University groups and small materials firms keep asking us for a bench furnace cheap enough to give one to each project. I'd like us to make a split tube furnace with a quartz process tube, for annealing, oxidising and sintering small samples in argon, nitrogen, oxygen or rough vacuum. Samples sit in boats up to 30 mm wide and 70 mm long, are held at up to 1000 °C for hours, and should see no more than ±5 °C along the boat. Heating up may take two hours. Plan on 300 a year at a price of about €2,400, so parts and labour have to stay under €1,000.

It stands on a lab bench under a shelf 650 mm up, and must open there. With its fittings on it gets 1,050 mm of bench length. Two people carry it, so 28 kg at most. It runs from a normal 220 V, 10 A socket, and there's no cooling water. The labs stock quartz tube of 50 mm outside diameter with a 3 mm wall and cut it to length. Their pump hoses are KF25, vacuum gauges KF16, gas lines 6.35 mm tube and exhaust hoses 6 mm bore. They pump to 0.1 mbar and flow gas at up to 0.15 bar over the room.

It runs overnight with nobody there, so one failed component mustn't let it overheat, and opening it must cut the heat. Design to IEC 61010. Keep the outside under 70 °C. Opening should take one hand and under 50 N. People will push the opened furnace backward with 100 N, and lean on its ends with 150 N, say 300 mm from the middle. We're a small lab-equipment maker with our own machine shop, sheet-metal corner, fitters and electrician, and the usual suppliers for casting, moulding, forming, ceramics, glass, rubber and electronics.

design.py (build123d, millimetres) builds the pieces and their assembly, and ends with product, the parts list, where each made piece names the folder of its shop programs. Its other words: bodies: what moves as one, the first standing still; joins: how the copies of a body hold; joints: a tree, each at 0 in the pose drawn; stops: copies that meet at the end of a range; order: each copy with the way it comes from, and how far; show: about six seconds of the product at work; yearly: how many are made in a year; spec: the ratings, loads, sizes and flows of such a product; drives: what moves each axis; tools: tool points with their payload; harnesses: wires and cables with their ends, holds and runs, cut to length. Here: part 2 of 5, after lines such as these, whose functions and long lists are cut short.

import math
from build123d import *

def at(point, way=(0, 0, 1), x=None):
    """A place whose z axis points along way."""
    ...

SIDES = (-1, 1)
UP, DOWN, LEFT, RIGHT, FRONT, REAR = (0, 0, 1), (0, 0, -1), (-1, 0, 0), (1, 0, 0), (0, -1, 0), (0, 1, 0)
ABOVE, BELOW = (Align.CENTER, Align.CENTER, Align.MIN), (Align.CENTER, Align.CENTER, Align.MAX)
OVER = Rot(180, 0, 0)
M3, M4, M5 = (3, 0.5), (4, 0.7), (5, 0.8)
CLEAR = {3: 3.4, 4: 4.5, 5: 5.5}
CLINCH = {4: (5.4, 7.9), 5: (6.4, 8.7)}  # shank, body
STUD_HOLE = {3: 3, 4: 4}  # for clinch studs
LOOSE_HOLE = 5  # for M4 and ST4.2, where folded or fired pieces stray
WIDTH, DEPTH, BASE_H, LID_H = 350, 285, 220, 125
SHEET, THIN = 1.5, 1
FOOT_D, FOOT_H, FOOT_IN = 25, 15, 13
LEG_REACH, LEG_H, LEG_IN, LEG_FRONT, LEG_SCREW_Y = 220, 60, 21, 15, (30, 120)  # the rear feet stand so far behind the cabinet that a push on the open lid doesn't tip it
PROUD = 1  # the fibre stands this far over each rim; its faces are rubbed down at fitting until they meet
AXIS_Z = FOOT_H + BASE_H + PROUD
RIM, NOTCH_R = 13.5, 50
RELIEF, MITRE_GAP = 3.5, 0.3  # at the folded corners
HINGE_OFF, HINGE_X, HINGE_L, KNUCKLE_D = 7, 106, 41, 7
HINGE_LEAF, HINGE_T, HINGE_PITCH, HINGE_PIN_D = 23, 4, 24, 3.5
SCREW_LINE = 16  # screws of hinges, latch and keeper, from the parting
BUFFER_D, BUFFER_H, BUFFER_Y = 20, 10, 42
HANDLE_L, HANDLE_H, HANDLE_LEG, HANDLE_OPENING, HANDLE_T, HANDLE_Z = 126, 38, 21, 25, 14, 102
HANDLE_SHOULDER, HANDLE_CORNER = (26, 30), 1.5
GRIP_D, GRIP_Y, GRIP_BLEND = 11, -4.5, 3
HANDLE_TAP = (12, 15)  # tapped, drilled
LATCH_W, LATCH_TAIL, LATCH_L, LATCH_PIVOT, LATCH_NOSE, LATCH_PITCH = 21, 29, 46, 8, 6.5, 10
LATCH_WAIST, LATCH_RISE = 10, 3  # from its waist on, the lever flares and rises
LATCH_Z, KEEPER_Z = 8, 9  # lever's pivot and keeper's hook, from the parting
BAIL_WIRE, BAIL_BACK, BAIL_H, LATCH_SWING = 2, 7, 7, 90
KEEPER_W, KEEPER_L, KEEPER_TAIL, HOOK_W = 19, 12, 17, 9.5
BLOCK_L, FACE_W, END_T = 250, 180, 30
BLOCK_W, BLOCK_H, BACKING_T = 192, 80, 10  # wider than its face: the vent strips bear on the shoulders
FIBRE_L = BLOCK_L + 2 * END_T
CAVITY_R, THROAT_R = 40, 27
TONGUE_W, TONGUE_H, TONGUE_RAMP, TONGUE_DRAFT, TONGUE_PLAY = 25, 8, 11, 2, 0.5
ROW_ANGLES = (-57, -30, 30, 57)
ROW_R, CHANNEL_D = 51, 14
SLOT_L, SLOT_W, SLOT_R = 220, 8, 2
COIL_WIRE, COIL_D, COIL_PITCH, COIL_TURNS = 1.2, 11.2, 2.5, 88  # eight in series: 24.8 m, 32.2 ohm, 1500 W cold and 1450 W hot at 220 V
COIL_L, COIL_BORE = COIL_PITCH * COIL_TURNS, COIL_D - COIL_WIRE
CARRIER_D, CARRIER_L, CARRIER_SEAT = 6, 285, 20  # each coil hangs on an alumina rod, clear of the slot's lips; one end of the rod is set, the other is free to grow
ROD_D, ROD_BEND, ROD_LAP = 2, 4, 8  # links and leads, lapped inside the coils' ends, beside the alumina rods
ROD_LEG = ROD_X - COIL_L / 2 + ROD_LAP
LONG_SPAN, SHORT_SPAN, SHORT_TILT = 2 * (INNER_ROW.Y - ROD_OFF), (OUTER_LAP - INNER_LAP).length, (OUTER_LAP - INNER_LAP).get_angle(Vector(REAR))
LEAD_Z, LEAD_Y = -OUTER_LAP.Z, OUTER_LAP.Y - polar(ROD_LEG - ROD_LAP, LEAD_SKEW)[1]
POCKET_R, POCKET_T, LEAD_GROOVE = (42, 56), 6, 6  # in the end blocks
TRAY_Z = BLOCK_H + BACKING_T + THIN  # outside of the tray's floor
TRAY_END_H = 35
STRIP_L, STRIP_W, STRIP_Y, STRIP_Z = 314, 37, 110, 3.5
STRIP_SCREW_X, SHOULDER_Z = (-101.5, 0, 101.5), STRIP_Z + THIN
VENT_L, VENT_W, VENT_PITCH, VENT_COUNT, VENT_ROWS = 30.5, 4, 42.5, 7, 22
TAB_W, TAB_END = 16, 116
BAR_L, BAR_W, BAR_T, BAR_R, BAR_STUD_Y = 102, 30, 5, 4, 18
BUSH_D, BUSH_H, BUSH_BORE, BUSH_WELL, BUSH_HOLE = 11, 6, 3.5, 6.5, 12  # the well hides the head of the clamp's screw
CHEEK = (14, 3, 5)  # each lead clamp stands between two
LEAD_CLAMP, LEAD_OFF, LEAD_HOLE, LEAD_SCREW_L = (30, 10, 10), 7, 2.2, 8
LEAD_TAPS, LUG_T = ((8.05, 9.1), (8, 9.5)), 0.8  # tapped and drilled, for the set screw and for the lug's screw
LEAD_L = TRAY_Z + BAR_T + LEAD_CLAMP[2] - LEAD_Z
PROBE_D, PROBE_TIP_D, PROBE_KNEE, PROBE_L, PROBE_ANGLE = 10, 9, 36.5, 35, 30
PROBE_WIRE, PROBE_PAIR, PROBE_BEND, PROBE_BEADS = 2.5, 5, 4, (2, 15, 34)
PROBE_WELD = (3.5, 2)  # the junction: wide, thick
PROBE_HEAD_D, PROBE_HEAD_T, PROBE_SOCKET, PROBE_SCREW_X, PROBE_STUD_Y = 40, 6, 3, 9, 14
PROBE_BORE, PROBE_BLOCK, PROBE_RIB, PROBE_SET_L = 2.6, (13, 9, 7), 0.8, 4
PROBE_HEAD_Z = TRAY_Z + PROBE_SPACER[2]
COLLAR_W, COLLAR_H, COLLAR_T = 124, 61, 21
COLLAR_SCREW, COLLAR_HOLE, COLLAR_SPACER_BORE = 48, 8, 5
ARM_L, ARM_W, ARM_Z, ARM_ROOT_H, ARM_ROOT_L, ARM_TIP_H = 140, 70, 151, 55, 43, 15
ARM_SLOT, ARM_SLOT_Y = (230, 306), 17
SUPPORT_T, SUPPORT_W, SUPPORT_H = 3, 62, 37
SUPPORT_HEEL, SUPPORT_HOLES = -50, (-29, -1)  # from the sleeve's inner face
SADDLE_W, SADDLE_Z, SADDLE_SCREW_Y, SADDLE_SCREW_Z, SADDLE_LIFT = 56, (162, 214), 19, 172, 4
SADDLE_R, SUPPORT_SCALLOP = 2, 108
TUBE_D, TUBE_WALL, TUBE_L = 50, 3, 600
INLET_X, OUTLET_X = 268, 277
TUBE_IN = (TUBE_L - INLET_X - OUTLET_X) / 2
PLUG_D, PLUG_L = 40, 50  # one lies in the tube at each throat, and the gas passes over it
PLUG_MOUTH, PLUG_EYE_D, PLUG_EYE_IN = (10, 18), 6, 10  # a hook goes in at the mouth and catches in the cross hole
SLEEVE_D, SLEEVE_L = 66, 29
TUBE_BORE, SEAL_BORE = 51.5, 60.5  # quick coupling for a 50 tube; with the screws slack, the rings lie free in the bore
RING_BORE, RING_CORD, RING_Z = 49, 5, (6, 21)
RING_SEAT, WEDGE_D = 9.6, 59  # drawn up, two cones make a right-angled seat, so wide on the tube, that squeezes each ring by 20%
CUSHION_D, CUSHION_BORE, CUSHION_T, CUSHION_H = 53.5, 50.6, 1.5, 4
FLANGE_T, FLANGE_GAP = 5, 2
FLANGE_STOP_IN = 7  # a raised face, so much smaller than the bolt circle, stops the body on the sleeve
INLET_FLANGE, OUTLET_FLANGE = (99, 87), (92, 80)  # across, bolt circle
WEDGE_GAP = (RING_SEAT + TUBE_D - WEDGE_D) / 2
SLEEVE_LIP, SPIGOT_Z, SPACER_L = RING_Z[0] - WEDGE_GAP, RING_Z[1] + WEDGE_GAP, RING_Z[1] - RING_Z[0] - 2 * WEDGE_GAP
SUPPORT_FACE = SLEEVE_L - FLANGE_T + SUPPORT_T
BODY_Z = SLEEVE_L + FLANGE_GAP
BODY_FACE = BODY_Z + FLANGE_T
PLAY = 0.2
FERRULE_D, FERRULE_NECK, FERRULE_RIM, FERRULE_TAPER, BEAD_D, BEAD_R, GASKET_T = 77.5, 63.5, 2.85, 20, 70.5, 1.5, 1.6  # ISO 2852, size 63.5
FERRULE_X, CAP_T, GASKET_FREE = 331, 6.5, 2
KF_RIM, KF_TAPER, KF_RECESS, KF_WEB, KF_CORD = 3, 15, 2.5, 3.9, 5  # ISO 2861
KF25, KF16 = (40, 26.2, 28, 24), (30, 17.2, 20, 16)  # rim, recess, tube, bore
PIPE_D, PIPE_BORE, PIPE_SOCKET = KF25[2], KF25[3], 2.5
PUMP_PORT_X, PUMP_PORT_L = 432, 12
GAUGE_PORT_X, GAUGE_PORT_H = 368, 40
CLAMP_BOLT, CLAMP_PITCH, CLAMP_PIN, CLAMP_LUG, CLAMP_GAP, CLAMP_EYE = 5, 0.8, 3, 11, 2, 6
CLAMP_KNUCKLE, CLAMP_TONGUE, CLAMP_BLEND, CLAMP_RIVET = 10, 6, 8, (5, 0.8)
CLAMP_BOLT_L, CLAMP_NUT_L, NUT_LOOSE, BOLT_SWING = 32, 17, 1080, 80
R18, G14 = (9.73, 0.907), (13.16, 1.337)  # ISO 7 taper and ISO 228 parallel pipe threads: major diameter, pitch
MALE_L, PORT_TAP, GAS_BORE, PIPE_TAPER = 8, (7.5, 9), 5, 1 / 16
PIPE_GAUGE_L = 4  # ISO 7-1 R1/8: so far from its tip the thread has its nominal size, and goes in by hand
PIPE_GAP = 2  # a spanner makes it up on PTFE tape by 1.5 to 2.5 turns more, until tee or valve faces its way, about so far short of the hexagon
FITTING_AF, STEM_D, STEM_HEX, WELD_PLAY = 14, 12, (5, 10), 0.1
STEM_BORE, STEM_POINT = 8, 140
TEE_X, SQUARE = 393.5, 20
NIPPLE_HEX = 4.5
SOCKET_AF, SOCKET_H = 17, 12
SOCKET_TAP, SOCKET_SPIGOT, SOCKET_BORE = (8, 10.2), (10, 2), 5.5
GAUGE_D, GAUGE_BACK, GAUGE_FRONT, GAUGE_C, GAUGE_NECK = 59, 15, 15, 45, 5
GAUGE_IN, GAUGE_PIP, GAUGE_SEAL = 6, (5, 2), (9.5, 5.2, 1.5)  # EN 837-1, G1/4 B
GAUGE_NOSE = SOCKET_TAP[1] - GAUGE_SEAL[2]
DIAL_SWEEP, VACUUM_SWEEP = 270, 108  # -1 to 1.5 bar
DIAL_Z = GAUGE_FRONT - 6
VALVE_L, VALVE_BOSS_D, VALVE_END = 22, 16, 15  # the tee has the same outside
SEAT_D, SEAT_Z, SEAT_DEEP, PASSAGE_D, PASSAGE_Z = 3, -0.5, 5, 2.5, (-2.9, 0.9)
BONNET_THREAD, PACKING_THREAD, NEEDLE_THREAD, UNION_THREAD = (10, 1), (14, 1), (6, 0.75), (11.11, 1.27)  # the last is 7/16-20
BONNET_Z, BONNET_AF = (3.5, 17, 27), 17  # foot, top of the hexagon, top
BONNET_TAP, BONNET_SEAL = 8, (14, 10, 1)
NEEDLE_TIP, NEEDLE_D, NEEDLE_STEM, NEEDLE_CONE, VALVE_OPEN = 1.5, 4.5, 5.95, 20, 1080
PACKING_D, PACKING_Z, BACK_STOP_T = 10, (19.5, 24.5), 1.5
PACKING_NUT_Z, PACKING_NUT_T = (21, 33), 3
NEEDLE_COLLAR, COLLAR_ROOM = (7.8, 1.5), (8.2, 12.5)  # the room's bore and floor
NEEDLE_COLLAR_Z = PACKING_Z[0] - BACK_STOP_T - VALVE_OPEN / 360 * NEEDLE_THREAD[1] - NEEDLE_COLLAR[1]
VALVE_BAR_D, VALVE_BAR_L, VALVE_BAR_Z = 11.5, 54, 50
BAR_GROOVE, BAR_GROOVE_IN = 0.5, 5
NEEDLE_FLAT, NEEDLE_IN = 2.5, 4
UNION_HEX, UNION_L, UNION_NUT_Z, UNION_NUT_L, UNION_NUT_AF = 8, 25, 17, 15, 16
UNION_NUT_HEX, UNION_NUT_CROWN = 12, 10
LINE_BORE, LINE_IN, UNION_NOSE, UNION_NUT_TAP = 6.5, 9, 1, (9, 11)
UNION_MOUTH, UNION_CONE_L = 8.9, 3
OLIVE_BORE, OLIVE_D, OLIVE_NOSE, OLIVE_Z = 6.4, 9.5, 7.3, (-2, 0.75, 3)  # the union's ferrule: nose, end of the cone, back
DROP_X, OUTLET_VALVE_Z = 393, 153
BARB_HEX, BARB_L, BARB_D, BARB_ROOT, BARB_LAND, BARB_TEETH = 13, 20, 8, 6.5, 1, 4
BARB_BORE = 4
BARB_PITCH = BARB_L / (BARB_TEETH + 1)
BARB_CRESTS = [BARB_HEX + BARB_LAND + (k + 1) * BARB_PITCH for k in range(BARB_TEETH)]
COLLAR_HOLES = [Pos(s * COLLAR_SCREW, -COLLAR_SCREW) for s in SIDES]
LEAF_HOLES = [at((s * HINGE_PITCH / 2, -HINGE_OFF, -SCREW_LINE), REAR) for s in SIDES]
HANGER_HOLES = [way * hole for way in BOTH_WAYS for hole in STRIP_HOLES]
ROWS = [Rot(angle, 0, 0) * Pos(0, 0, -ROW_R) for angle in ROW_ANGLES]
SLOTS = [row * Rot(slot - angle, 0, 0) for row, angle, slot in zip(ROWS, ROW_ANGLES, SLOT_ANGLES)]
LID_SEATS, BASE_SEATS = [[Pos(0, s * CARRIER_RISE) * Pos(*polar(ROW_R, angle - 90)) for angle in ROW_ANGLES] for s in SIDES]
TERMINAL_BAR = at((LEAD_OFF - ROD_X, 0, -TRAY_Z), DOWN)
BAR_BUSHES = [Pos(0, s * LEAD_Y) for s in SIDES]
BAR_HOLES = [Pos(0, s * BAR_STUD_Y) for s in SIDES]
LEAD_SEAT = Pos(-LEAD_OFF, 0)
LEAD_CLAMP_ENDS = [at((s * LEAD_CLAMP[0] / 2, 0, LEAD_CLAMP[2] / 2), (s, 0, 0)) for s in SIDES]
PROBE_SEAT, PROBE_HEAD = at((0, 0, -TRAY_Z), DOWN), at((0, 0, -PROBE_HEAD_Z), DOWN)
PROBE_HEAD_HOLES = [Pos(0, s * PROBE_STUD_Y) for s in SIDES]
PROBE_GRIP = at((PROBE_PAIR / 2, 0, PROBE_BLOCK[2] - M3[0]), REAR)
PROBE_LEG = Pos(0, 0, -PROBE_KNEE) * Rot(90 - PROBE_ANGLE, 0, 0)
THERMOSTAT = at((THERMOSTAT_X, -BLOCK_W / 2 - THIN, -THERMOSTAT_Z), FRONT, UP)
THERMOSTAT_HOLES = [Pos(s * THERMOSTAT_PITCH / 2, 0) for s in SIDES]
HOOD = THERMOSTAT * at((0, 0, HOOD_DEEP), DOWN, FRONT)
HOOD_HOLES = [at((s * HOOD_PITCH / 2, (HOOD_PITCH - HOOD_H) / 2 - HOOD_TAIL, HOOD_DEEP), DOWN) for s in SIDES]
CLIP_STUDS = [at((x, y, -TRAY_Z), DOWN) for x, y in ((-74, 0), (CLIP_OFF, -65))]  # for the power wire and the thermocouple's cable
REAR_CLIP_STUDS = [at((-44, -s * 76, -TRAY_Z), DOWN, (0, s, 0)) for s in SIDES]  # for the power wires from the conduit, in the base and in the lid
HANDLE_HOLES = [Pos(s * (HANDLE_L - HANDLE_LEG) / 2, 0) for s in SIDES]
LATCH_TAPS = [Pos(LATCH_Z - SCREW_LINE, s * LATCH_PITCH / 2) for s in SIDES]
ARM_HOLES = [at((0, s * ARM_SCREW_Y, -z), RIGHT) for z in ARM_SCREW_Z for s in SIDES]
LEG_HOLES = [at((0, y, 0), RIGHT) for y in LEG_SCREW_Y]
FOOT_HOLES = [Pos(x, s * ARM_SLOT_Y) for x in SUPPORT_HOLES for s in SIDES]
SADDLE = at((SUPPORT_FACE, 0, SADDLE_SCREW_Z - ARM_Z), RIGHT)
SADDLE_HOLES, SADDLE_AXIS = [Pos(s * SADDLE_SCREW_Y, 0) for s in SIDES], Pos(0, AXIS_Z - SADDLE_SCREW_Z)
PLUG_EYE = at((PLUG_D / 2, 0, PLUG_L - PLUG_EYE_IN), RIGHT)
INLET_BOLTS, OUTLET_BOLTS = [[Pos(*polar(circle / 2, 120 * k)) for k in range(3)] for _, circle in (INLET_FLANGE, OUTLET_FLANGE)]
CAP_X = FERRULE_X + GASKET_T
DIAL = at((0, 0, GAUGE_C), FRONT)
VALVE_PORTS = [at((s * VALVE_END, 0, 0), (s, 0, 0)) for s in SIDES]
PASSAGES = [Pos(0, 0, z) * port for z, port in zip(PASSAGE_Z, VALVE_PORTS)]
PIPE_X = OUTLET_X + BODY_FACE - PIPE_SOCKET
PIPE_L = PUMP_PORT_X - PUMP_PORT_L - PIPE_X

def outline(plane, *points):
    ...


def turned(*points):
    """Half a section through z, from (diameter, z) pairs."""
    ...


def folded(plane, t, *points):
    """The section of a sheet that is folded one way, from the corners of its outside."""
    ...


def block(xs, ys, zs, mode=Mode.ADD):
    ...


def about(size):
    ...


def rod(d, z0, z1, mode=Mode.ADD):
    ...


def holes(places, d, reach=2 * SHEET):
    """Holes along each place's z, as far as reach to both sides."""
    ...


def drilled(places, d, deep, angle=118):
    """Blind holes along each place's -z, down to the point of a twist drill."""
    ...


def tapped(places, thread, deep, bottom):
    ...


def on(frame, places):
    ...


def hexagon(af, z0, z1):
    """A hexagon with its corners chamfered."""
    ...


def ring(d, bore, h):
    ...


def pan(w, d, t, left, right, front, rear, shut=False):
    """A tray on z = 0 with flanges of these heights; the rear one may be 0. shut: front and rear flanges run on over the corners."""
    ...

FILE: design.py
def handle_section():
    """The extruded profile: a foot, a sloping shoulder and a round grip."""
    half, (crease, neck) = HANDLE_T / 2, HANDLE_SHOULDER
    with BuildSketch(Plane.YZ) as sketch:
        Polygon((-half, 0), (half, 0), (half, crease), (GRIP_Y, neck), (-half, neck), align=None)
        with Locations((GRIP_Y, HANDLE_H - GRIP_D / 2)):
            Circle(GRIP_D / 2)
        fillet(sketch.vertices().filter_by(lambda corner: crease < corner.Y < neck), GRIP_BLEND)
    return sketch.sketch


def make_handle():
    with BuildPart() as part:
        extrude(handle_section(), HANDLE_L / 2, both=True)
        with BuildSketch(Plane.XZ):
            RectangleRounded(HANDLE_L - 2 * HANDLE_LEG, 2 * HANDLE_OPENING, HANDLE_CORNER)
        extrude(amount=HANDLE_T, both=True, mode=Mode.SUBTRACT)
        tapped(HANDLE_HOLES, M5, *HANDLE_TAP)
    return part.part


def make_collar():
    with BuildPart() as part:
        block(about(COLLAR_W), (-COLLAR_H, 0), (0, COLLAR_T))
        chamfer(part.edges().group_by(Axis.Z)[-1].sort_by(Axis.Y)[:3], THIN)  # clears the cover's bends
        holes([Pos()], 2 * THROAT_R, COLLAR_T)
        holes(COLLAR_HOLES, COLLAR_HOLE, COLLAR_T)
    return part.part


def make_collar_spacer():  # takes the screw's force off the fibre
    return ring(COLLAR_HOLE, COLLAR_SPACER_BORE, COLLAR_T)


def make_collar_cover():
    high, deep = COLLAR_H + THIN - PROUD, COLLAR_T + THIN
    with BuildPart() as part:
        with Locations(Pos(0, -PROUD - high / 2, deep) * Rot(0, 180, 0)):
            add(pan(COLLAR_W + 2 * THIN, high, THIN, deep, deep, deep, 0, shut=True))
        holes([Pos()], 2 * NOTCH_R, deep)
        holes(COLLAR_HOLES, CLEAR[4], deep)
    return part.part


def make_arm():  # its corners are welded shut
    with BuildPart() as part:
        with Locations(Pos(ARM_L / 2, 0) * OVER):
            add(pan(ARM_L, ARM_W, SHEET, ARM_ROOT_H, ARM_TIP_H, ARM_ROOT_H, ARM_ROOT_H, shut=True))
        extrude(outline(Plane.XZ, (ARM_ROOT_L, -ARM_ROOT_H), (ARM_L, -ARM_ROOT_H), (ARM_L, -ARM_TIP_H)), ARM_W, both=True, mode=Mode.SUBTRACT)
        with BuildSketch():
            with Locations(*[((sum(ARM_SLOT) - WIDTH) / 2, s * ARM_SLOT_Y) for s in SIDES]):
                SlotOverall(ARM_SLOT[1] - ARM_SLOT[0], CLEAR[5])
        extrude(amount=-SHEET, mode=Mode.SUBTRACT)
        holes(ARM_HOLES, CLEAR[5])
    return part.part


def make_rear_leg():  # a channel behind the cabinet; along the side wall only its web is left
    end, edge = DEPTH / 2 + LEG_REACH, LEG_H / 2
    with BuildPart() as part:
        extrude(folded(Plane.XZ.offset(-LEG_FRONT), SHEET, (-LEG_IN, -edge), (SHEET, -edge), (SHEET, edge), (-LEG_IN, edge)), end - LEG_FRONT, dir=REAR)
        for s in SIDES:
            block((-LEG_IN, SHEET), (LEG_FRONT, DEPTH / 2 + RELIEF), (s * edge, s * (edge - 2 * SHEET)), Mode.SUBTRACT)
        holes(LEG_HOLES, CLEAR[5])
        holes([Pos(-FOOT_IN, end - FOOT_IN)], CLINCH[5][0], LEG_H)  # in both flanges, as either may lie below
    return part.part


def make_support():
    with BuildPart() as part:
        extrude(folded(Plane.XZ, SUPPORT_T, (SUPPORT_HEEL, 0), (SUPPORT_FACE, 0), (SUPPORT_FACE, SUPPORT_H)), SUPPORT_W / 2, both=True)
        holes(FOOT_HOLES, CLEAR[5])
        holes([SADDLE * SADDLE_AXIS], SUPPORT_SCALLOP, SUPPORT_T)  # clears the flange
        with BuildSketch(Plane(SADDLE)):
            with Locations(*SADDLE_HOLES):
                SlotCenterToCenter(2 * SADDLE_LIFT, CLEAR[4], rotation=90)
        extrude(amount=-SUPPORT_T, mode=Mode.SUBTRACT)
    return part.part


def make_saddle():
    with BuildPart() as part:
        with BuildSketch():
            with Locations((0, sum(SADDLE_Z) / 2 - SADDLE_SCREW_Z)):
                RectangleRounded(SADDLE_W, SADDLE_Z[1] - SADDLE_Z[0], SADDLE_R)
            with Locations(SADDLE_AXIS):
                Circle(SLEEVE_D / 2, mode=Mode.SUBTRACT)
                SlotCenterToCenter(INLET_FLANGE[1], CLEAR[5], rotation=90, mode=Mode.SUBTRACT)  # the lowest flange screw bolts the gland on here
        extrude(amount=SUPPORT_T)
        holes(SADDLE_HOLES, CLEAR[4])
    return part.part


# ---------------------------------------------------------------- hot zone


def fibre_section(plane):
    """Across the hot zone, with a shoulder under each vent strip."""
    with BuildSketch(plane) as sketch:
        with Locations((0, -BLOCK_H)):
            Rectangle(FACE_W, BLOCK_H, align=(Align.CENTER, Align.MIN))
            Rectangle(BLOCK_W, BLOCK_H - SHOULDER_Z, align=(Align.CENTER, Align.MIN))
    return sketch.sketch


def make_heater_block():  # drilled and routed from 1500 C board, not vacuum-formed round its coils
    edge = CAVITY_R + TONGUE_W
    with BuildPart() as part:
        extrude(outline(Plane.YZ, (0, 0), (edge, 0), (edge - TONGUE_DRAFT, TONGUE_H), (0, TONGUE_H)), BLOCK_L / 2, both=True)
        extrude(outline(Plane.XZ, (-BLOCK_L / 2, 0), (BLOCK_L / 2, 0), (BLOCK_L / 2 - TONGUE_RAMP, TONGUE_H), (TONGUE_RAMP - BLOCK_L / 2, TONGUE_H)), BLOCK_W, both=True, mode=Mode.INTERSECT)
        extrude(fibre_section(Plane.YZ), BLOCK_L / 2, both=True)
        block(about(BLOCK_L), (-edge - TONGUE_PLAY, 0), (-TONGUE_H - TONGUE_PLAY, 0), Mode.SUBTRACT)
        block(about(BLOCK_L), (0, CAVITY_R), (0, TONGUE_H), Mode.SUBTRACT)
        holes([Rot(0, 90, 0)], 2 * CAVITY_R, BLOCK_L)
        holes([row * Rot(0, 90, 0) for row in ROWS], CHANNEL_D, BLOCK_L)
        with BuildSketch(*[Plane(slot) for slot in SLOTS]):
            RectangleRounded(SLOT_L, SLOT_W, SLOT_R)
        extrude(amount=CHANNEL_D, mode=Mode.SUBTRACT)
        holes([Pos()], PROBE_D, BLOCK_H)
    return part.part


def link_pocket():
    with BuildSketch() as sketch:
        with BuildLine(mode=Mode.PRIVATE):
            arc = CenterArc((0, 0), sum(POCKET_R) / 2, ROW_ANGLES[0] - 90, ROW_ANGLES[-1] - ROW_ANGLES[0])
        SlotArc(arc, POCKET_R[1] - POCKET_R[0])
    return sketch.sketch


def end_block(seats):  # its inner face lies on z = 0
    with BuildPart() as part:
        extrude(fibre_section(Plane.XY), END_T)
        holes([Pos()], 2 * THROAT_R, END_T)
        with BuildSketch():  # room for links and leads
            add(link_pocket())
            with Locations(*[(s * LEAD_Y, -(BLOCK_H + LEAD_Z) / 2) for s in SIDES]):
                Rectangle(LEAD_GROOVE, BLOCK_H - LEAD_Z)
        extrude(amount=POCKET_T, dir=UP, mode=Mode.SUBTRACT)
        holes(seats, CARRIER_D, CARRIER_SEAT)
    return part.part


def make_end_block():
    return end_block(BASE_SEATS)


def make_lid_end_block():
    return end_block(LID_SEATS)


def bushes(plane, wide):
    """Round each lead and the screw of its clamp."""
    with BuildSketch(plane) as sketch:
        with Locations(*on(Pos(-LEAD_OFF / 2, 0), BAR_BUSHES)):
            SlotCenterToCenter(LEAD_OFF, wide)
    return sketch.sketch


def make_backing_board():
    with BuildPart() as part:
        Box(FIBRE_L, BLOCK_W, BACKING_T, align=BELOW)
        chamfer(part.edges().group_by(Axis.Z)[0], THIN)  # clears the tray's bends
        holes([Pos()], PROBE_D, BACKING_T)
        extrude(bushes(Plane(TERMINAL_BAR).offset(-TRAY_Z), BUSH_HOLE), BACKING_T, mode=Mode.SUBTRACT)
    return part.part


def make_tray():
    wall_h = TRAY_Z - SHOULDER_Z - 3 * THIN
    with BuildPart() as part:
        with Locations((0, 0, -TRAY_Z)):
            add(pan(FIBRE_L + 2 * THIN, BLOCK_W + 2 * THIN, THIN, TRAY_END_H, TRAY_END_H, wall_h, wall_h))
        for x in STRIP_SCREW_X:
            for s in SIDES:
                extrude(folded(Plane.YZ.offset(x), THIN, (s * BLOCK_W / 2, wall_h - TRAY_Z), (s * BLOCK_W / 2, -SHOULDER_Z), (s * TAB_END, -SHOULDER_Z)), TAB_W / 2, both=True)
        holes(HANGER_HOLES, LOOSE_HOLE)
        holes([PROBE_SEAT], BUSH_HOLE)
        extrude(bushes(Plane(TERMINAL_BAR), BUSH_HOLE), -THIN, mode=Mode.SUBTRACT)
        holes([*on(TERMINAL_BAR, BAR_HOLES), *CLIP_STUDS, *REAR_CLIP_STUDS], STUD_HOLE[4])
        holes(on(PROBE_SEAT, PROBE_HEAD_HOLES) + on(THERMOSTAT, THERMOSTAT_HOLES) + on(HOOD, HOOD_HOLES), STUD_HOLE[3])
    return part.part


def make_vent_strip():
    with BuildPart() as part:
        with BuildSketch():
            RectangleRounded(STRIP_L, STRIP_W, 1)
            with GridLocations(VENT_PITCH, VENT_ROWS, VENT_COUNT, 2):
                SlotOverall(VENT_L, VENT_W, mode=Mode.SUBTRACT)
        extrude(amount=THIN)
        holes([Pos(x, 0) for x in STRIP_SCREW_X], CLEAR[4])
    return part.part


def make_heating_coil():
    with BuildPart() as turn:
        with BuildLine():
            path = Helix(COIL_PITCH, COIL_PITCH, COIL_D / 2)
        with BuildSketch(Plane(path @ 0, z_dir=path % 0)):
            Circle(COIL_WIRE / 2)
        sweep(is_frenet=True)
    start, skin, end = turn.faces().sort_by(lambda face: face.bounding_box().center().Z)
    with BuildPart() as part:
        add(Solid(Shell([start, *[skin.translate((0, 0, k * COIL_PITCH)) for k in range(COIL_TURNS)], end.translate((0, 0, COIL_L - COIL_PITCH))])))
    return part.part


def make_coil_carrier():
    with BuildPart() as part:
        Cylinder(CARRIER_D / 2, CARRIER_L, align=ABOVE)
    return part.part


def bent_rod(d, radius, *points):
    with BuildPart() as part:
        with BuildLine():
            FilletPolyline(*points, radius=radius)
        with BuildSketch(Plane(points[0], z_dir=Vector(points[1]) - Vector(points[0]))):
            Circle(d / 2)
        sweep()
    return part.part


def coil_link(span):
    """A staple that joins two rows; its legs lie so far apart."""
    half = span / 2
    return bent_rod(ROD_D, ROD_BEND, (-ROD_LEG, -half, 0), (0, -half, 0), (0, half, 0), (-ROD_LEG, half, 0))


def make_short_link():
    return coil_link(SHORT_SPAN)


def make_long_link():
    return coil_link(LONG_SPAN)


def make_coil_lead():
    return bent_rod(ROD_D, ROD_BEND, (ROD_LEG, 0, 0), (0, 0, 0), (0, 0, -LEAD_L))


def make_terminal_bar():
    with BuildPart() as part:
        with BuildSketch():
            RectangleRounded(BAR_W, BAR_L, BAR_R)
        extrude(amount=BAR_T)
        extrude(bushes(Plane.XY, BUSH_D), -BUSH_H)
        with Locations(*BAR_BUSHES):
            with Locations(*[(0, s * (LEAD_CLAMP[1] + CHEEK[1] + 1) / 2, BAR_T) for s in SIDES]):
                Box(*CHEEK, align=ABOVE)
            Cylinder(BUSH_WELL / 2, BUSH_H, align=BELOW, mode=Mode.SUBTRACT)
        holes(on(LEAD_SEAT, BAR_BUSHES), BUSH_BORE, BUSH_H)
        holes(BAR_BUSHES, BUSH_BORE, BAR_T)
        holes(BAR_HOLES, LOOSE_HOLE, BAR_T)
    return part.part


def make_lead_clamp():  # screwed to the bar; the set screw presses the lead on the solid wall of its hole
    with BuildPart() as part:
        Box(*LEAD_CLAMP, align=ABOVE)
        holes([LEAD_SEAT], LEAD_HOLE, LEAD_CLAMP[2])
        holes([Pos()], M3[0], LEAD_CLAMP[2])
        for end, depths in zip(LEAD_CLAMP_ENDS, LEAD_TAPS):
            tapped([end], M4, *depths)
    return part.part


def twin_bore(d, length):
    with BuildPart() as part:
        rod(d, 0, length)
        holes([Pos(s * PROBE_PAIR / 2, 0) for s in SIDES], PROBE_BORE, length)
    return part.part


def make_probe_stem():
    return twin_bore(PROBE_D - 0.1, PROBE_HEAD_Z + PROBE_SOCKET - CAVITY_R)


def make_probe_bead():
    return twin_bore(PROBE_D, PROBE_BEADS[1] - PROBE_BEADS[0])


def make_probe_tip():
    return twin_bore(PROBE_TIP_D, PROBE_BEADS[2] - PROBE_BEADS[1])


def make_thermocouple():  # two wires, welded together at the tip; it slides out into the cavity once its two set screws are slack
    tip = PROBE_LEG * Pos(0, 0, PROBE_L)
    with BuildPart() as part:
        with GridLocations(PROBE_PAIR, 0, 2, 1):
            add(bent_rod(PROBE_WIRE, PROBE_BEND, (0, 0, -PROBE_HEAD_Z - PROBE_HEAD_T - PROBE_BLOCK[2]), (0, 0, -PROBE_KNEE), tuple(tip.position)))
        with BuildSketch(Plane(tip)):
            SlotCenterToCenter(PROBE_PAIR, PROBE_WELD[0])
        extrude(amount=PROBE_WELD[1] / 2, both=True)
    return part.part


def make_probe_head():
    with BuildPart() as part:
        add(twin_bore(PROBE_HEAD_D, PROBE_HEAD_T))
        with Locations((0, 0, PROBE_HEAD_T)):
            Box(PROBE_RIB, *PROBE_BLOCK[1:], align=ABOVE)
        holes([Pos()], PROBE_D + PLAY, PROBE_SOCKET)
        holes(PROBE_HEAD_HOLES, CLEAR[3], PROBE_HEAD_T)
    return part.part


def make_probe_terminal():  # a bore and a set screw for the couple's leg, a screw for the cable
    long, wide, high = PROBE_BLOCK
    with BuildPart() as part:
        block((PROBE_RIB / 2, long), about(wide), (0, high))
        holes([Pos(PROBE_PAIR / 2, (PROBE_BORE - PROBE_WIRE) / 2)], PROBE_BORE, high)
        with Locations(PROBE_GRIP):
            rod(M3[0], 0, wide, Mode.SUBTRACT)
        with Locations((PROBE_SCREW_X, 0, high)):
            add(pan_screw(3, 3))
    return part.part


# ---------------------------------------------------------------- tube, glands and ports


def make_quartz_tube():
    return ring(TUBE_D, TUBE_D - 2 * TUBE_WALL, TUBE_L)


def make_tube_plug():  # keeps the cavity's radiation off the painted notches and the glands; its hot face lies on z = 0
    with BuildPart() as part:
        rod(PLUG_D, 0, PLUG_L)
        holes([Pos(0, 0, PLUG_L)], *PLUG_MOUTH)
        holes([PLUG_EYE], PLUG_EYE_D, TUBE_D)
    return part.part


def flange_rim(d, z):
    """The chamfered rim of a bolted flange that begins at z."""
    return (d - 1, z), (d, z + 0.5), (d, z + FLANGE_T - 0.5), (d - 1, z + FLANGE_T)


def cone(z, side, *across):
    """The inner (-1) or outer (1) flank of the seat of the ring at z, at these diameters."""
    return [(d, z + side * (RING_SEAT + TUBE_D - d) / 2) for d in across]


def sleeve(flange, bolts):
    z = SLEEVE_L - FLANGE_T
    with BuildPart() as part:
        revolve(turned((TUBE_BORE + 1, 0), (SLEEVE_D - 2, 0), (SLEEVE_D, 1), (SLEEVE_D, z), *flange_rim(flange[0], z), (SEAL_BORE + 2, SLEEVE_L), (SEAL_BORE, SLEEVE_L - 2),
                       (SEAL_BORE, SLEEVE_LIP), *cone(RING_Z[0], -1, WEDGE_D, TUBE_BORE), (TUBE_BORE, 0.5)), Axis.Z)
        holes(on(Pos(0, 0, SLEEVE_L), bolts), M5[0], FLANGE_T)
    return part.part


def make_inlet_sleeve():
    return sleeve(INLET_FLANGE, INLET_BOLTS)


def make_outlet_sleeve():
    return sleeve(OUTLET_FLANGE, OUTLET_BOLTS)


def make_tube_ring():
    with BuildPart() as part:
        Torus((RING_BORE + RING_CORD) / 2, RING_CORD / 2)
    return part.part


def make_ring_spacer():
    with BuildPart() as part:
        revolve(turned((SEAL_BORE - PLAY, 0), (SEAL_BORE - PLAY, SPACER_L), *cone(SPACER_L + WEDGE_GAP, -1, WEDGE_D, TUBE_BORE), *cone(-WEDGE_GAP, 1, TUBE_BORE, WEDGE_D)), Axis.Z)
    return part.part


def make_end_cushion():  # a cup that keeps the steel off the tube's end and edge
    with BuildPart() as part:
        add(ring(CUSHION_D, TUBE_D - 2 * TUBE_WALL, CUSHION_H))
        rod(CUSHION_BORE, CUSHION_T, CUSHION_H, Mode.SUBTRACT)
    return part.part


def spigot(flange):
    """From the shoulder that stops the tube, round the nose that presses the rings and the face that stops it, to the flange's outer face."""
    shoulder, nose, stop = TUBE_IN + CUSHION_T, SEAL_BORE - PLAY, flange[1] - FLANGE_STOP_IN
    return ((TUBE_D - 2 * TUBE_WALL, shoulder), (CUSHION_D + PLAY, shoulder), *cone(RING_Z[1], 1, CUSHION_D + PLAY, WEDGE_D), (nose, SPIGOT_Z),
            (nose, SLEEVE_L), (stop, SLEEVE_L), (stop, BODY_Z), *flange_rim(flange[0], BODY_Z))


def rim_back(rim_d, d, rim, taper):
    """The thickness of a clamp flange at diameter d."""
    return rim + (rim_d - d) / 2 * math.tan(math.radians(taper))


def make_inlet_body():  # ends in an ISO 2852 clamp ferrule, size 63.5
    face = FERRULE_X - INLET_X
    with BuildPart() as part:
        revolve(turned(*spigot(INLET_FLANGE), (FERRULE_NECK, BODY_FACE), (FERRULE_NECK, face - rim_back(FERRULE_D, FERRULE_NECK, FERRULE_RIM, FERRULE_TAPER)),
                       (FERRULE_D, face - FERRULE_RIM), (FERRULE_D, face), (TUBE_D - 2 * TUBE_WALL, face)), Axis.Z)
        with Locations((0, 0, face)):
            Torus(BEAD_D / 2, BEAD_R, mode=Mode.SUBTRACT)
        holes(on(Pos(0, 0, BODY_Z), INLET_BOLTS), CLEAR[5], FLANGE_T)
    return part.part


def make_door_gasket():  # the clamp squeezes it by 20%
    with BuildPart() as part:
        with BuildSketch(Plane.XZ):
            with Locations((BEAD_D / 2, 0)):
                SlotCenterToCenter(GASKET_FREE, 2 * BEAD_R, rotation=90)
            with Locations(((FERRULE_D + FERRULE_NECK) / 4, 0)):
                Rectangle((FERRULE_D - FERRULE_NECK) / 2, GASKET_FREE)
        revolve(axis=Axis.Z)
    return part.part

def make_door_cap():  # ISO 2852 blank, size 63.5
    with BuildPart() as part:
        revolve(turned((STEM_D + WELD_PLAY, 0), (FERRULE_D, 0), (FERRULE_D, FERRULE_RIM), (FERRULE_NECK, rim_back(FERRULE_D, FERRULE_NECK, FERRULE_RIM, FERRULE_TAPER)),
                       (FERRULE_NECK, CAP_T), (STEM_D + WELD_PLAY, CAP_T)), Axis.Z)
        Torus(BEAD_D / 2, BEAD_R, mode=Mode.SUBTRACT)
    return part.part


def make_outlet_body():
    floor = BODY_FACE - PIPE_SOCKET
    with BuildPart() as part:
        revolve(turned(*spigot(OUTLET_FLANGE), (PIPE_D + WELD_PLAY, BODY_FACE), (PIPE_D + WELD_PLAY, floor), (PIPE_BORE, floor), (PIPE_BORE, BODY_Z), (TUBE_D - 2 * TUBE_WALL, BODY_Z)), Axis.Z)
        holes(on(Pos(0, 0, BODY_Z), OUTLET_BOLTS), CLEAR[5], FLANGE_T)
    return part.part


def make_outlet_pipe():  # its x points down
    with BuildPart() as part:
        add(ring(PIPE_D, PIPE_BORE, PIPE_L))
        holes([at((-PIPE_D / 2, 0, GAUGE_PORT_X - PIPE_X), LEFT)], KF16[3], PIPE_D / 2)
        holes([at((PIPE_D / 2, 0, DROP_X - PIPE_X), RIGHT)], STEM_D + WELD_PLAY, PIPE_D / 2)
    return part.part


def kf_flange(size, length, blank=False):
    """An ISO 2861 flange with its face on z = 0."""
    rim, recess, tube, bore = size
    bore *= not blank
    with BuildPart() as part:
        revolve(turned((bore, KF_RECESS), (recess, KF_RECESS), (recess, 0), (rim, 0), (rim, KF_RIM), (tube, rim_back(rim, tube, KF_RIM, KF_TAPER)), (tube, length), (bore, length)), Axis.Z)
    return part.part


def make_pump_port():  # KF25
    return kf_flange(KF25, PUMP_PORT_L)


def make_gauge_port():  # KF16, coped to sit on the pipe
    with BuildPart() as part:
        add(kf_flange(KF16, GAUGE_PORT_H))
        holes([at((0, 0, GAUGE_PORT_H), RIGHT)], PIPE_D, PIPE_D)
    return part.part


def make_kf_blank(size):
    return kf_flange(size, 5, blank=True)


def make_centring_ring(size):
    with BuildPart() as part:
        Cylinder((size[1] - PLAY) / 2, 8)
        Cylinder(size[0] / 2 - 6, KF_WEB)
        Hole(size[3] / 2)
    return part.part


def make_centring_seal(size):
    with BuildPart() as part:
        Torus((size[0] + KF_CORD) / 2 - 6, KF_CORD / 2)
    return part.part


def clamp_hinge(size):
    return Pos(-size[0] / 2 - 5.5, 0)


def clamp_pivot(size):
    return Pos(size[0] / 2 + 8, CLAMP_EYE)


def clamp_seat(size):
    return clamp_pivot(size) * at((0, -CLAMP_EYE - CLAMP_LUG, 0), FRONT)


def clamp_half(size, side):
    """Half a hinged clamp: side 1 carries the rivets, side -1 swings."""
    d, wide, bore, rim, half, taper = size
    root, fork = rim + 4.5, wide - 4
    mouth, floor = (rim_back(rim, across, half, taper) for across in (bore, root))
    hinge, pivot = clamp_hinge(size).position.X, clamp_pivot(size).position.X
    with BuildPart() as part:
        with BuildSketch() as plan:
            Circle(d / 2)
            with Locations((hinge - 4, 0)):
                RectangleRounded(pivot - hinge + 9, 2 * CLAMP_LUG, 3, align=(Align.MIN, Align.CENTER))
            fillet(plan.vertices().filter_by(lambda corner: abs(corner.X) < d / 2), CLAMP_BLEND)
        extrude(amount=wide / 2, both=True)
        fillet(part.edges().filter_by(Plane.XY), 1.5)
        block(about(2 * d), (side * CLAMP_GAP, -side * d), about(wide), Mode.SUBTRACT)
        for span in (about(CLAMP_BOLT + 2 * PLAY), (fork / 2, wide), (-wide, -fork / 2)):  # fork for the bolt
            block((pivot - 4.5, d), about(d), span, Mode.SUBTRACT)
        with Locations(clamp_hinge(size)):
            if side > 0:
                Cylinder(CLAMP_KNUCKLE / 2, wide)
                Cylinder(CLAMP_KNUCKLE / 2 + PLAY, CLAMP_TONGUE + PLAY, mode=Mode.SUBTRACT)
            else:
                Cylinder(CLAMP_KNUCKLE / 2 + PLAY, wide, mode=Mode.SUBTRACT)
                Cylinder(CLAMP_KNUCKLE / 2, CLAMP_TONGUE)
                block((-3, CLAMP_KNUCKLE), (-CLAMP_GAP, 3 - CLAMP_LUG), about(CLAMP_TONGUE))
                Cylinder(CLAMP_PIN / 2 + 0.05, wide, mode=Mode.SUBTRACT)
        revolve(turned((0, -wide), (bore, -wide), (bore, -mouth), (root, -floor), (root, floor), (bore, mouth), (bore, wide), (0, wide)), Axis.Z, mode=Mode.SUBTRACT)
        if side > 0:
            for place, grip in ((clamp_hinge(size), wide), (clamp_pivot(size), fork)):
                with Locations(place):
                    Cylinder(CLAMP_PIN / 2, grip)
                    for s in SIDES:
                        rod(CLAMP_RIVET[0], s * grip / 2, s * (grip / 2 + CLAMP_RIVET[1]))
    return part.part


def make_clamp_half(size):
    return clamp_half(size, 1)


def make_clamp_jaw(size):
    return clamp_half(size, -1)


def make_swing_bolt():
    with BuildPart() as part:
        Cylinder(4, CLAMP_BOLT + PLAY)
        with Locations(at((0, 0, 0), FRONT)):
            rod(CLAMP_BOLT, 0, CLAMP_BOLT_L)
        holes([Pos()], CLAMP_PIN + 0.1)
    return part.part


def make_wing_nut():
    with BuildPart() as part:
        Cone(5.5, 4.5, CLAMP_NUT_L, align=ABOVE)
        with BuildSketch(Plane.XZ) as wings:
            Polygon((-4, 8), (4, 8), (17, 19), (12, 27), (3, 16), (-3, 16), (-12, 27), (-17, 19), align=None)
            fillet(wings.vertices().filter_by(lambda corner: abs(corner.X) > 10), 3)
        extrude(amount=1.5, both=True)
        holes([Pos()], CLAMP_BOLT, CLAMP_NUT_L)
    return part.part


def make_thumb_nut():
    with BuildPart() as part:
        with Locations(at((0, 0, 31), FRONT)):
            Cylinder(16, 7)
        fillet(part.edges().filter_by(GeomType.CIRCLE), 1.5)
        holes([at((0, s * 3.5, 31), FRONT) for s in SIDES], 25, 1.5)  # dished for the thumb
        revolve(turned((0, 0), (13, 0), (13, 12), (9, 17.5), (0, 17.5)), Axis.Z)
        holes([Pos()], CLAMP_BOLT, CLAMP_NUT_L)
    return part.part


# ---------------------------------------------------------------- gas fittings


def relief(thread):
    """Diameter and width of the groove that a thread runs out in."""
    d, pitch = thread
    return round(d - 1.5 * pitch, 1), 1.5 if pitch < 1 else 2


def crest(thread, from_tip, taper):
    """The major diameter so far from the tip."""
    return thread[0] + taper * (from_tip - PIPE_GAUGE_L)


def male_end(thread, length, taper=0):
    """A threaded end below z = 0, with its relief and chamfer."""
    (core, wide), lead = relief(thread), 0.75
    heel, nose = crest(thread, length - wide, taper), crest(thread, lead, taper)
    return turned((0, 0), (core, 0), (core, -wide), (heel, -wide), (nose, lead - length), (nose - 2 * lead, -length), (0, -length))


def stem(length, hexagon_l):
    """A weld stem with a hexagon and an R1/8 end."""
    with BuildPart() as part:
        revolve(male_end(R18, MALE_L, PIPE_TAPER), Axis.Z)
        add(hexagon(FITTING_AF, 0, hexagon_l))
        rod(STEM_D, hexagon_l, length)
        holes([Pos()], GAS_BORE, length)
        drilled([Pos(0, 0, length)], STEM_BORE, length, STEM_POINT)
    return part.part


def make_inlet_stem():
    return stem(TEE_X - VALVE_END - PIPE_GAP - CAP_X, STEM_HEX[0])


def make_outlet_stem():
    return stem(AXIS_Z - OUTLET_VALVE_Z - VALVE_END - PIPE_GAP - PIPE_BORE / 2 + 2, STEM_HEX[1])


def make_nipple():  # R1/8 at both ends
    with BuildPart() as part:
        revolve(male_end(R18, MALE_L), Axis.Z)
        mirror(about=Plane.XY.offset(NIPPLE_HEX / 2))
        add(hexagon(FITTING_AF, 0, NIPPLE_HEX))
        holes([Pos()], GAS_BORE, NIPPLE_HEX + MALE_L)
    return part.part


def ported_body():
    """A square body with an Rc1/8 port at each end."""
    with BuildPart() as part:
        Box(VALVE_L, SQUARE, SQUARE)
        chamfer(part.edges(), 0.5)
        Cylinder(VALVE_BOSS_D / 2, 2 * VALVE_END, rotation=(0, 90, 0))
        tapped(VALVE_PORTS, R18, *PORT_TAP)
    return part.part


def make_gauge_tee():
    with BuildPart() as part:
        add(ported_body())
        holes([at((0, 0, 0), RIGHT), Pos(0, 0, SQUARE / 2)], GAS_BORE, SQUARE / 2)
        holes([Pos(0, 0, SQUARE / 2)], *SOCKET_SPIGOT)
    return part.part


def make_gauge_socket():  # EN 837-1, G1/4, for the gauge
    with BuildPart() as part:
        add(hexagon(SOCKET_AF, 0, SOCKET_H))
        rod(SOCKET_SPIGOT[0] - WELD_PLAY, -SOCKET_SPIGOT[1], 0)
        tapped([Pos(0, 0, SOCKET_H)], G14, *SOCKET_TAP)
        holes([Pos()], SOCKET_BORE)
    return part.part


def make_gauge_seal():
    return ring(*GAUGE_SEAL)


def make_valve_body():  # gas comes in under the seat and leaves over it
    with BuildPart() as part:
        add(ported_body())
        tapped([Pos(0, 0, SQUARE / 2)], BONNET_THREAD, BONNET_TAP, SQUARE / 2 - SEAT_Z)
        rod(SEAT_D, SEAT_Z - SEAT_DEEP, SEAT_Z, Mode.SUBTRACT)
        holes(PASSAGES, PASSAGE_D, VALVE_END)
    return part.part


def make_valve_bonnet():  # the packing's floor keeps the needle from being screwed out
    (foot, shoulder, top), seat = BONNET_Z, SQUARE / 2 + BONNET_SEAL[2]
    with BuildPart() as part:
        revolve(Pos(0, 0, seat) * male_end(BONNET_THREAD, seat - foot), Axis.Z)
        add(hexagon(BONNET_AF, seat, shoulder))
        revolve(Pos(0, 0, shoulder) * OVER * male_end(PACKING_THREAD, top - shoulder), Axis.Z)
        rod(NEEDLE_THREAD[0], foot, top, Mode.SUBTRACT)
        rod(*COLLAR_ROOM, PACKING_Z[0] - BACK_STOP_T, Mode.SUBTRACT)
        rod(PACKING_D, PACKING_Z[0], top, Mode.SUBTRACT)
    return part.part


def make_valve_needle():  # drawn shut, with its cone on the seat's edge; after three turns its collar meets the bonnet
    top = VALVE_BAR_Z + NEEDLE_IN
    tip, heel = (SEAT_Z + (across - SEAT_D) / 2 / math.tan(math.radians(NEEDLE_CONE)) for across in (NEEDLE_TIP, NEEDLE_D))
    with BuildPart() as part:
        revolve(turned((0, tip), (NEEDLE_TIP, tip), (NEEDLE_D, heel), (NEEDLE_D, BONNET_Z[0]), (0, BONNET_Z[0])), Axis.Z)
        revolve(Pos(0, 0, NEEDLE_COLLAR_Z) * male_end(NEEDLE_THREAD, NEEDLE_COLLAR_Z - BONNET_Z[0]), Axis.Z)
        rod(NEEDLE_COLLAR[0], NEEDLE_COLLAR_Z, NEEDLE_COLLAR_Z + NEEDLE_COLLAR[1])
        rod(NEEDLE_STEM, NEEDLE_COLLAR_Z, top)
        chamfer(part.edges().group_by(Axis.Z)[-1], 0.4)
        block((NEEDLE_FLAT, NEEDLE_STEM), about(NEEDLE_STEM), (VALVE_BAR_Z - NEEDLE_IN, top), Mode.SUBTRACT)  # the bar drives it by this flat
    return part.part


def make_valve_packing():
    return ring(PACKING_D, NEEDLE_STEM, PACKING_Z[1] - PACKING_Z[0])


def make_packing_nut():
    foot, top = PACKING_NUT_Z
    with BuildPart() as part:
        add(hexagon(BONNET_AF, foot, top))
        rod(PACKING_THREAD[0], foot, top - PACKING_NUT_T, Mode.SUBTRACT)
        rod(PACKING_D - PLAY, PACKING_Z[1], top)
        holes([Pos()], NEEDLE_THREAD[0] + PLAY, top)
    return part.part


def make_valve_bar():
    with BuildPart() as part:
        Cylinder(VALVE_BAR_D / 2, VALVE_BAR_L, rotation=(0, 90, 0))
        chamfer(part.edges().filter_by(GeomType.CIRCLE), 0.8)
        with Locations(*[at((s * (VALVE_BAR_L / 2 - BAR_GROOVE_IN), 0, 0), RIGHT) for s in SIDES]):
            Torus(VALVE_BAR_D / 2, BAR_GROOVE, mode=Mode.SUBTRACT)
        rod(NEEDLE_STEM, -VALVE_BAR_D, NEEDLE_IN, Mode.SUBTRACT)
        block((NEEDLE_FLAT, NEEDLE_STEM), about(NEEDLE_STEM), about(2 * NEEDLE_IN))
    return part.part


def make_inlet_union():  # R1/8 to a compression joint for 6.35 tube
    with BuildPart() as part:
        revolve(male_end(R18, MALE_L), Axis.Z)
        add(hexagon(FITTING_AF, 0, UNION_HEX))
        revolve(Pos(0, 0, UNION_HEX) * OVER * male_end(UNION_THREAD, UNION_L - UNION_NOSE - UNION_HEX), Axis.Z)
        rod(UNION_THREAD[0] - 1.5, UNION_L - UNION_NOSE, UNION_L)
        revolve(turned((0, -MALE_L), (GAS_BORE, -MALE_L), (GAS_BORE, UNION_L - LINE_IN), (LINE_BORE, UNION_L - LINE_IN), (LINE_BORE, UNION_L - UNION_CONE_L),
                       (UNION_MOUTH, UNION_L), (0, UNION_L)), Axis.Z, mode=Mode.SUBTRACT)
    return part.part


def make_union_ferrule():  # z = 0 lies in the union's mouth
    nose, heel, back = OLIVE_Z
    with BuildPart() as part:
        revolve(turned((OLIVE_BORE, nose), (OLIVE_NOSE, nose), (UNION_MOUTH, 0), (OLIVE_D, heel), (OLIVE_D, back), (OLIVE_BORE, back)), Axis.Z)
    return part.part


def make_union_nut():
    with BuildPart() as part:
        add(hexagon(UNION_NUT_AF, 0, UNION_NUT_HEX))
        revolve(turned((0, UNION_NUT_HEX), (UNION_NUT_AF - 1, UNION_NUT_HEX), (UNION_NUT_CROWN, UNION_NUT_L), (0, UNION_NUT_L)), Axis.Z)
        tapped([Pos()], UNION_THREAD, *UNION_NUT_TAP)
        holes([Pos()], LINE_BORE, UNION_NUT_L)
    return part.part


def make_hose_barb():  # R1/8 to a hose of 6 to 7 bore
    with BuildPart() as part:
        revolve(male_end(R18, MALE_L), Axis.Z)
        add(hexagon(FITTING_AF, 0, BARB_HEX))
        rod(BARB_ROOT, BARB_HEX, BARB_HEX + BARB_L)
        with Locations(*[(0, 0, z) for z in BARB_CRESTS]):
            Cone(BARB_D / 2, BARB_ROOT / 2, BARB_PITCH - BARB_LAND, align=ABOVE)
        holes([Pos()], BARB_BORE, BARB_HEX + BARB_L)
    return part.part


def make_gauge_stem():  # G1/4; z = 0 lies in the socket's mouth
    with BuildPart() as part:
        rod(G14[0], -GAUGE_IN, GAUGE_NECK)
        rod(GAUGE_SEAL[0], -GAUGE_NOSE, 0)
        rod(GAUGE_PIP[0], -GAUGE_NOSE - GAUGE_PIP[1], 0)
        block(about(14), about(14), (GAUGE_NECK, GAUGE_C))
        holes([DIAL], GAUGE_D - 2, GAUGE_BACK)
        holes([Pos()], 3, GAUGE_NOSE + GAUGE_PIP[1])
    return part.part


def make_gauge_case():
    with BuildPart() as part:
        rod(GAUGE_D - 2, -GAUGE_BACK, GAUGE_FRONT)
        rod(GAUGE_D, GAUGE_FRONT - 7, GAUGE_FRONT)
        fillet(part.edges().group_by(Axis.Z)[0] + part.edges().group_by(Axis.Z)[-1], 2)
        rod(GAUGE_D - 6, DIAL_Z, GAUGE_FRONT, Mode.SUBTRACT)
        with Locations(Rot(0, 0, -10) * at((GAUGE_D / 2 - 2, 0, 0), RIGHT)):  # vent plug
            add(hexagon(9, 0, 5))
            rod(7, 5, 9)
    return part.part


def make_gauge_dial():
    with BuildPart() as part:
        rod(GAUGE_D - 6, 0, 0.6)
        with BuildSketch(Plane.XY.offset(0.6)):
            with PolarLocations(23.5, 26, 90 - DIAL_SWEEP / 2, DIAL_SWEEP, endpoint=True):
                Rectangle(2, 0.4)
            with PolarLocations(22.5, 6, 90 - DIAL_SWEEP / 2, DIAL_SWEEP, endpoint=True):
                Rectangle(4, 0.8)
        extrude(amount=-0.3, mode=Mode.SUBTRACT)
        rod(1.5, 0, 3)
    return part.part


def make_gauge_pointer():
    with BuildPart() as part:
        with BuildSketch():
            Polygon((-3, -10), (3, -10), (1.2, -4), (0.3, 22), (-0.3, 22), (-1.2, -4), align=None)
            Circle(2.5)
            Circle(0.8, mode=Mode.SUBTRACT)
        extrude(amount=0.6)
    return part.part


def make_gauge_window():
    with BuildPart() as part:
        rod(GAUGE_D - 6, 0, 1.5)
    return part.part


# ---------------------------------------------------------------- bought hardware


def make_hinge_leaf():  # the pin runs along x
    step = HINGE_L / 4
    with BuildPart() as part:
        block(about(HINGE_L), (-HINGE_OFF, HINGE_T - HINGE_OFF), (-HINGE_LEAF, -PROUD))
        fillet(part.edges().filter_by(Axis.Y).group_by(Axis.Z)[0], 3)
        holes([Rot(0, 90, 0)], KNUCKLE_D + 1, HINGE_L)
        for x in (-1.5 * step, 0.5 * step):
            with BuildSketch(Plane.YZ.offset(x)):
                Circle(KNUCKLE_D / 2)
                Polygon((-HINGE_OFF, -PROUD), (-HINGE_OFF, -8), (HINGE_T - HINGE_OFF, -8), (2, -2), (0, 0), align=None)
            extrude(amount=step / 2 - 0.1, both=True)
        holes([Rot(0, 90, 0)], HINGE_PIN_D + 0.06, HINGE_L)
        with Locations(*[hole * Pos(0, 0, HINGE_T) for hole in LEAF_HOLES]):
            CounterSinkHole(CLEAR[4] / 2, 4.5, counter_sink_angle=90)
    return part.part


def make_hinge_pin():
    with BuildPart() as part:
        Cylinder(HINGE_PIN_D / 2, HINGE_L)
        for s in SIDES:
            rod(HINGE_PIN_D + 1.5, s * (HINGE_L / 2 - 0.05), s * (HINGE_L / 2 + 0.6))
    return part.part


def make_latch_base():  # the latch's x points to the keeper
    wide = LATCH_W - 2 * THIN - 0.3
    with BuildPart() as part:
        block((-14, 0), about(wide), (0, THIN))
        block((-14, -4.5), about(wide - 2), (0, 3))
        with BuildSketch(*[Plane.XZ.offset(s * (wide - THIN) / 2) for s in SIDES]):
            with Locations((0, LATCH_PIVOT)):
                Circle(3)
            Polygon((-4, 0), (-1.5, 0), (1.5, LATCH_PIVOT), (-2.5, LATCH_PIVOT), align=None)
        extrude(amount=THIN / 2, both=True)
        with Locations(at((0, 0, LATCH_PIVOT), REAR)):
            Cylinder(1.25, LATCH_W + 0.6)
        holes(LATCH_TAPS, 3)
    return part.part


def lever_form(inset):
    """The outside of the latch's lever, or the room that lies so far inside it."""
    top, low = LATCH_PIVOT + LATCH_NOSE - inset, LATCH_PIVOT - LATCH_NOSE
    nose, tail = LATCH_W / 2 - inset, LATCH_TAIL / 2 - inset
    underside = [(-LATCH_L, 0), (LATCH_NOSE, 0), (LATCH_NOSE, LATCH_PIVOT), (0, LATCH_PIVOT)] if inset else [(-LATCH_L, top), (-LATCH_WAIST, low), (0, low)]
    flank = [(LATCH_NOSE, nose), (-LATCH_WAIST, nose), (-LATCH_L, tail)]
    with BuildPart() as part:
        with BuildSketch(Plane.XZ):
            with Locations((0, LATCH_PIVOT)):
                Circle(LATCH_NOSE - inset)
            Polygon((0, top), (-LATCH_WAIST, top), (-LATCH_L, top + LATCH_RISE), *underside, align=None)
        extrude(amount=LATCH_TAIL, both=True)
        extrude(outline(Plane.XY, *flank, *[(x, -y) for x, y in reversed(flank)]), 2 * top, mode=Mode.INTERSECT)
    return part.part


def make_latch_lever():
    with BuildPart() as part:
        add(lever_form(0))
        add(lever_form(THIN), mode=Mode.SUBTRACT)
        holes([at((0, 0, LATCH_PIVOT), REAR)], 2.6, LATCH_W)
        holes([at((-BAIL_BACK, 0, BAIL_H), REAR)], BAIL_WIRE + 0.1, LATCH_W)
    return part.part


def make_latch_bail():  # its ends lie on the y axis
    y, end, reach = LATCH_W / 2 + BAIL_WIRE, LATCH_W / 2 - THIN, BAIL_BACK + LATCH_Z + KEEPER_Z + BAIL_WIRE / 2
    return bent_rod(BAIL_WIRE, 1.5, (0, -end, 0), (0, -y, 0), (reach, -y, 0), (reach, y, 0), (0, y, 0), (0, end, 0))


def make_keeper():  # the bail bears on its hook at x = 0
    top = BAIL_H + BAIL_WIRE / 2 + THIN + 0.1
    with BuildPart() as part:
        with BuildSketch():
            RectangleRounded(KEEPER_L, KEEPER_W, 2, align=(Align.MIN, Align.CENTER))
            RectangleRounded(KEEPER_TAIL, HOOK_W, 2, align=(Align.MIN, Align.CENTER))
        extrude(amount=THIN)
        extrude(folded(Plane.XZ, THIN, (3, 0), (-THIN, 0), (-THIN, top), (2.5, top)), HOOK_W / 2, both=True)
        holes([Pos(SCREW_LINE - KEEPER_Z, s * LATCH_PITCH / 2) for s in SIDES], CLEAR[3])
    return part.part


def rubber_foot(d, h, screw):
    with BuildPart() as part:
        Cone(d / 2, 0.42 * d, h, align=ABOVE)
        fillet(part.edges().group_by(Axis.Z)[-1], h / 5)
        holes([Pos()], screw + 0.3, h)
        rod(2 * screw + 1, screw, h, Mode.SUBTRACT)
    return part.part


def make_foot():
    return rubber_foot(FOOT_D, FOOT_H, 5)


def make_buffer():
    return rubber_foot(BUFFER_D, BUFFER_H, 4)
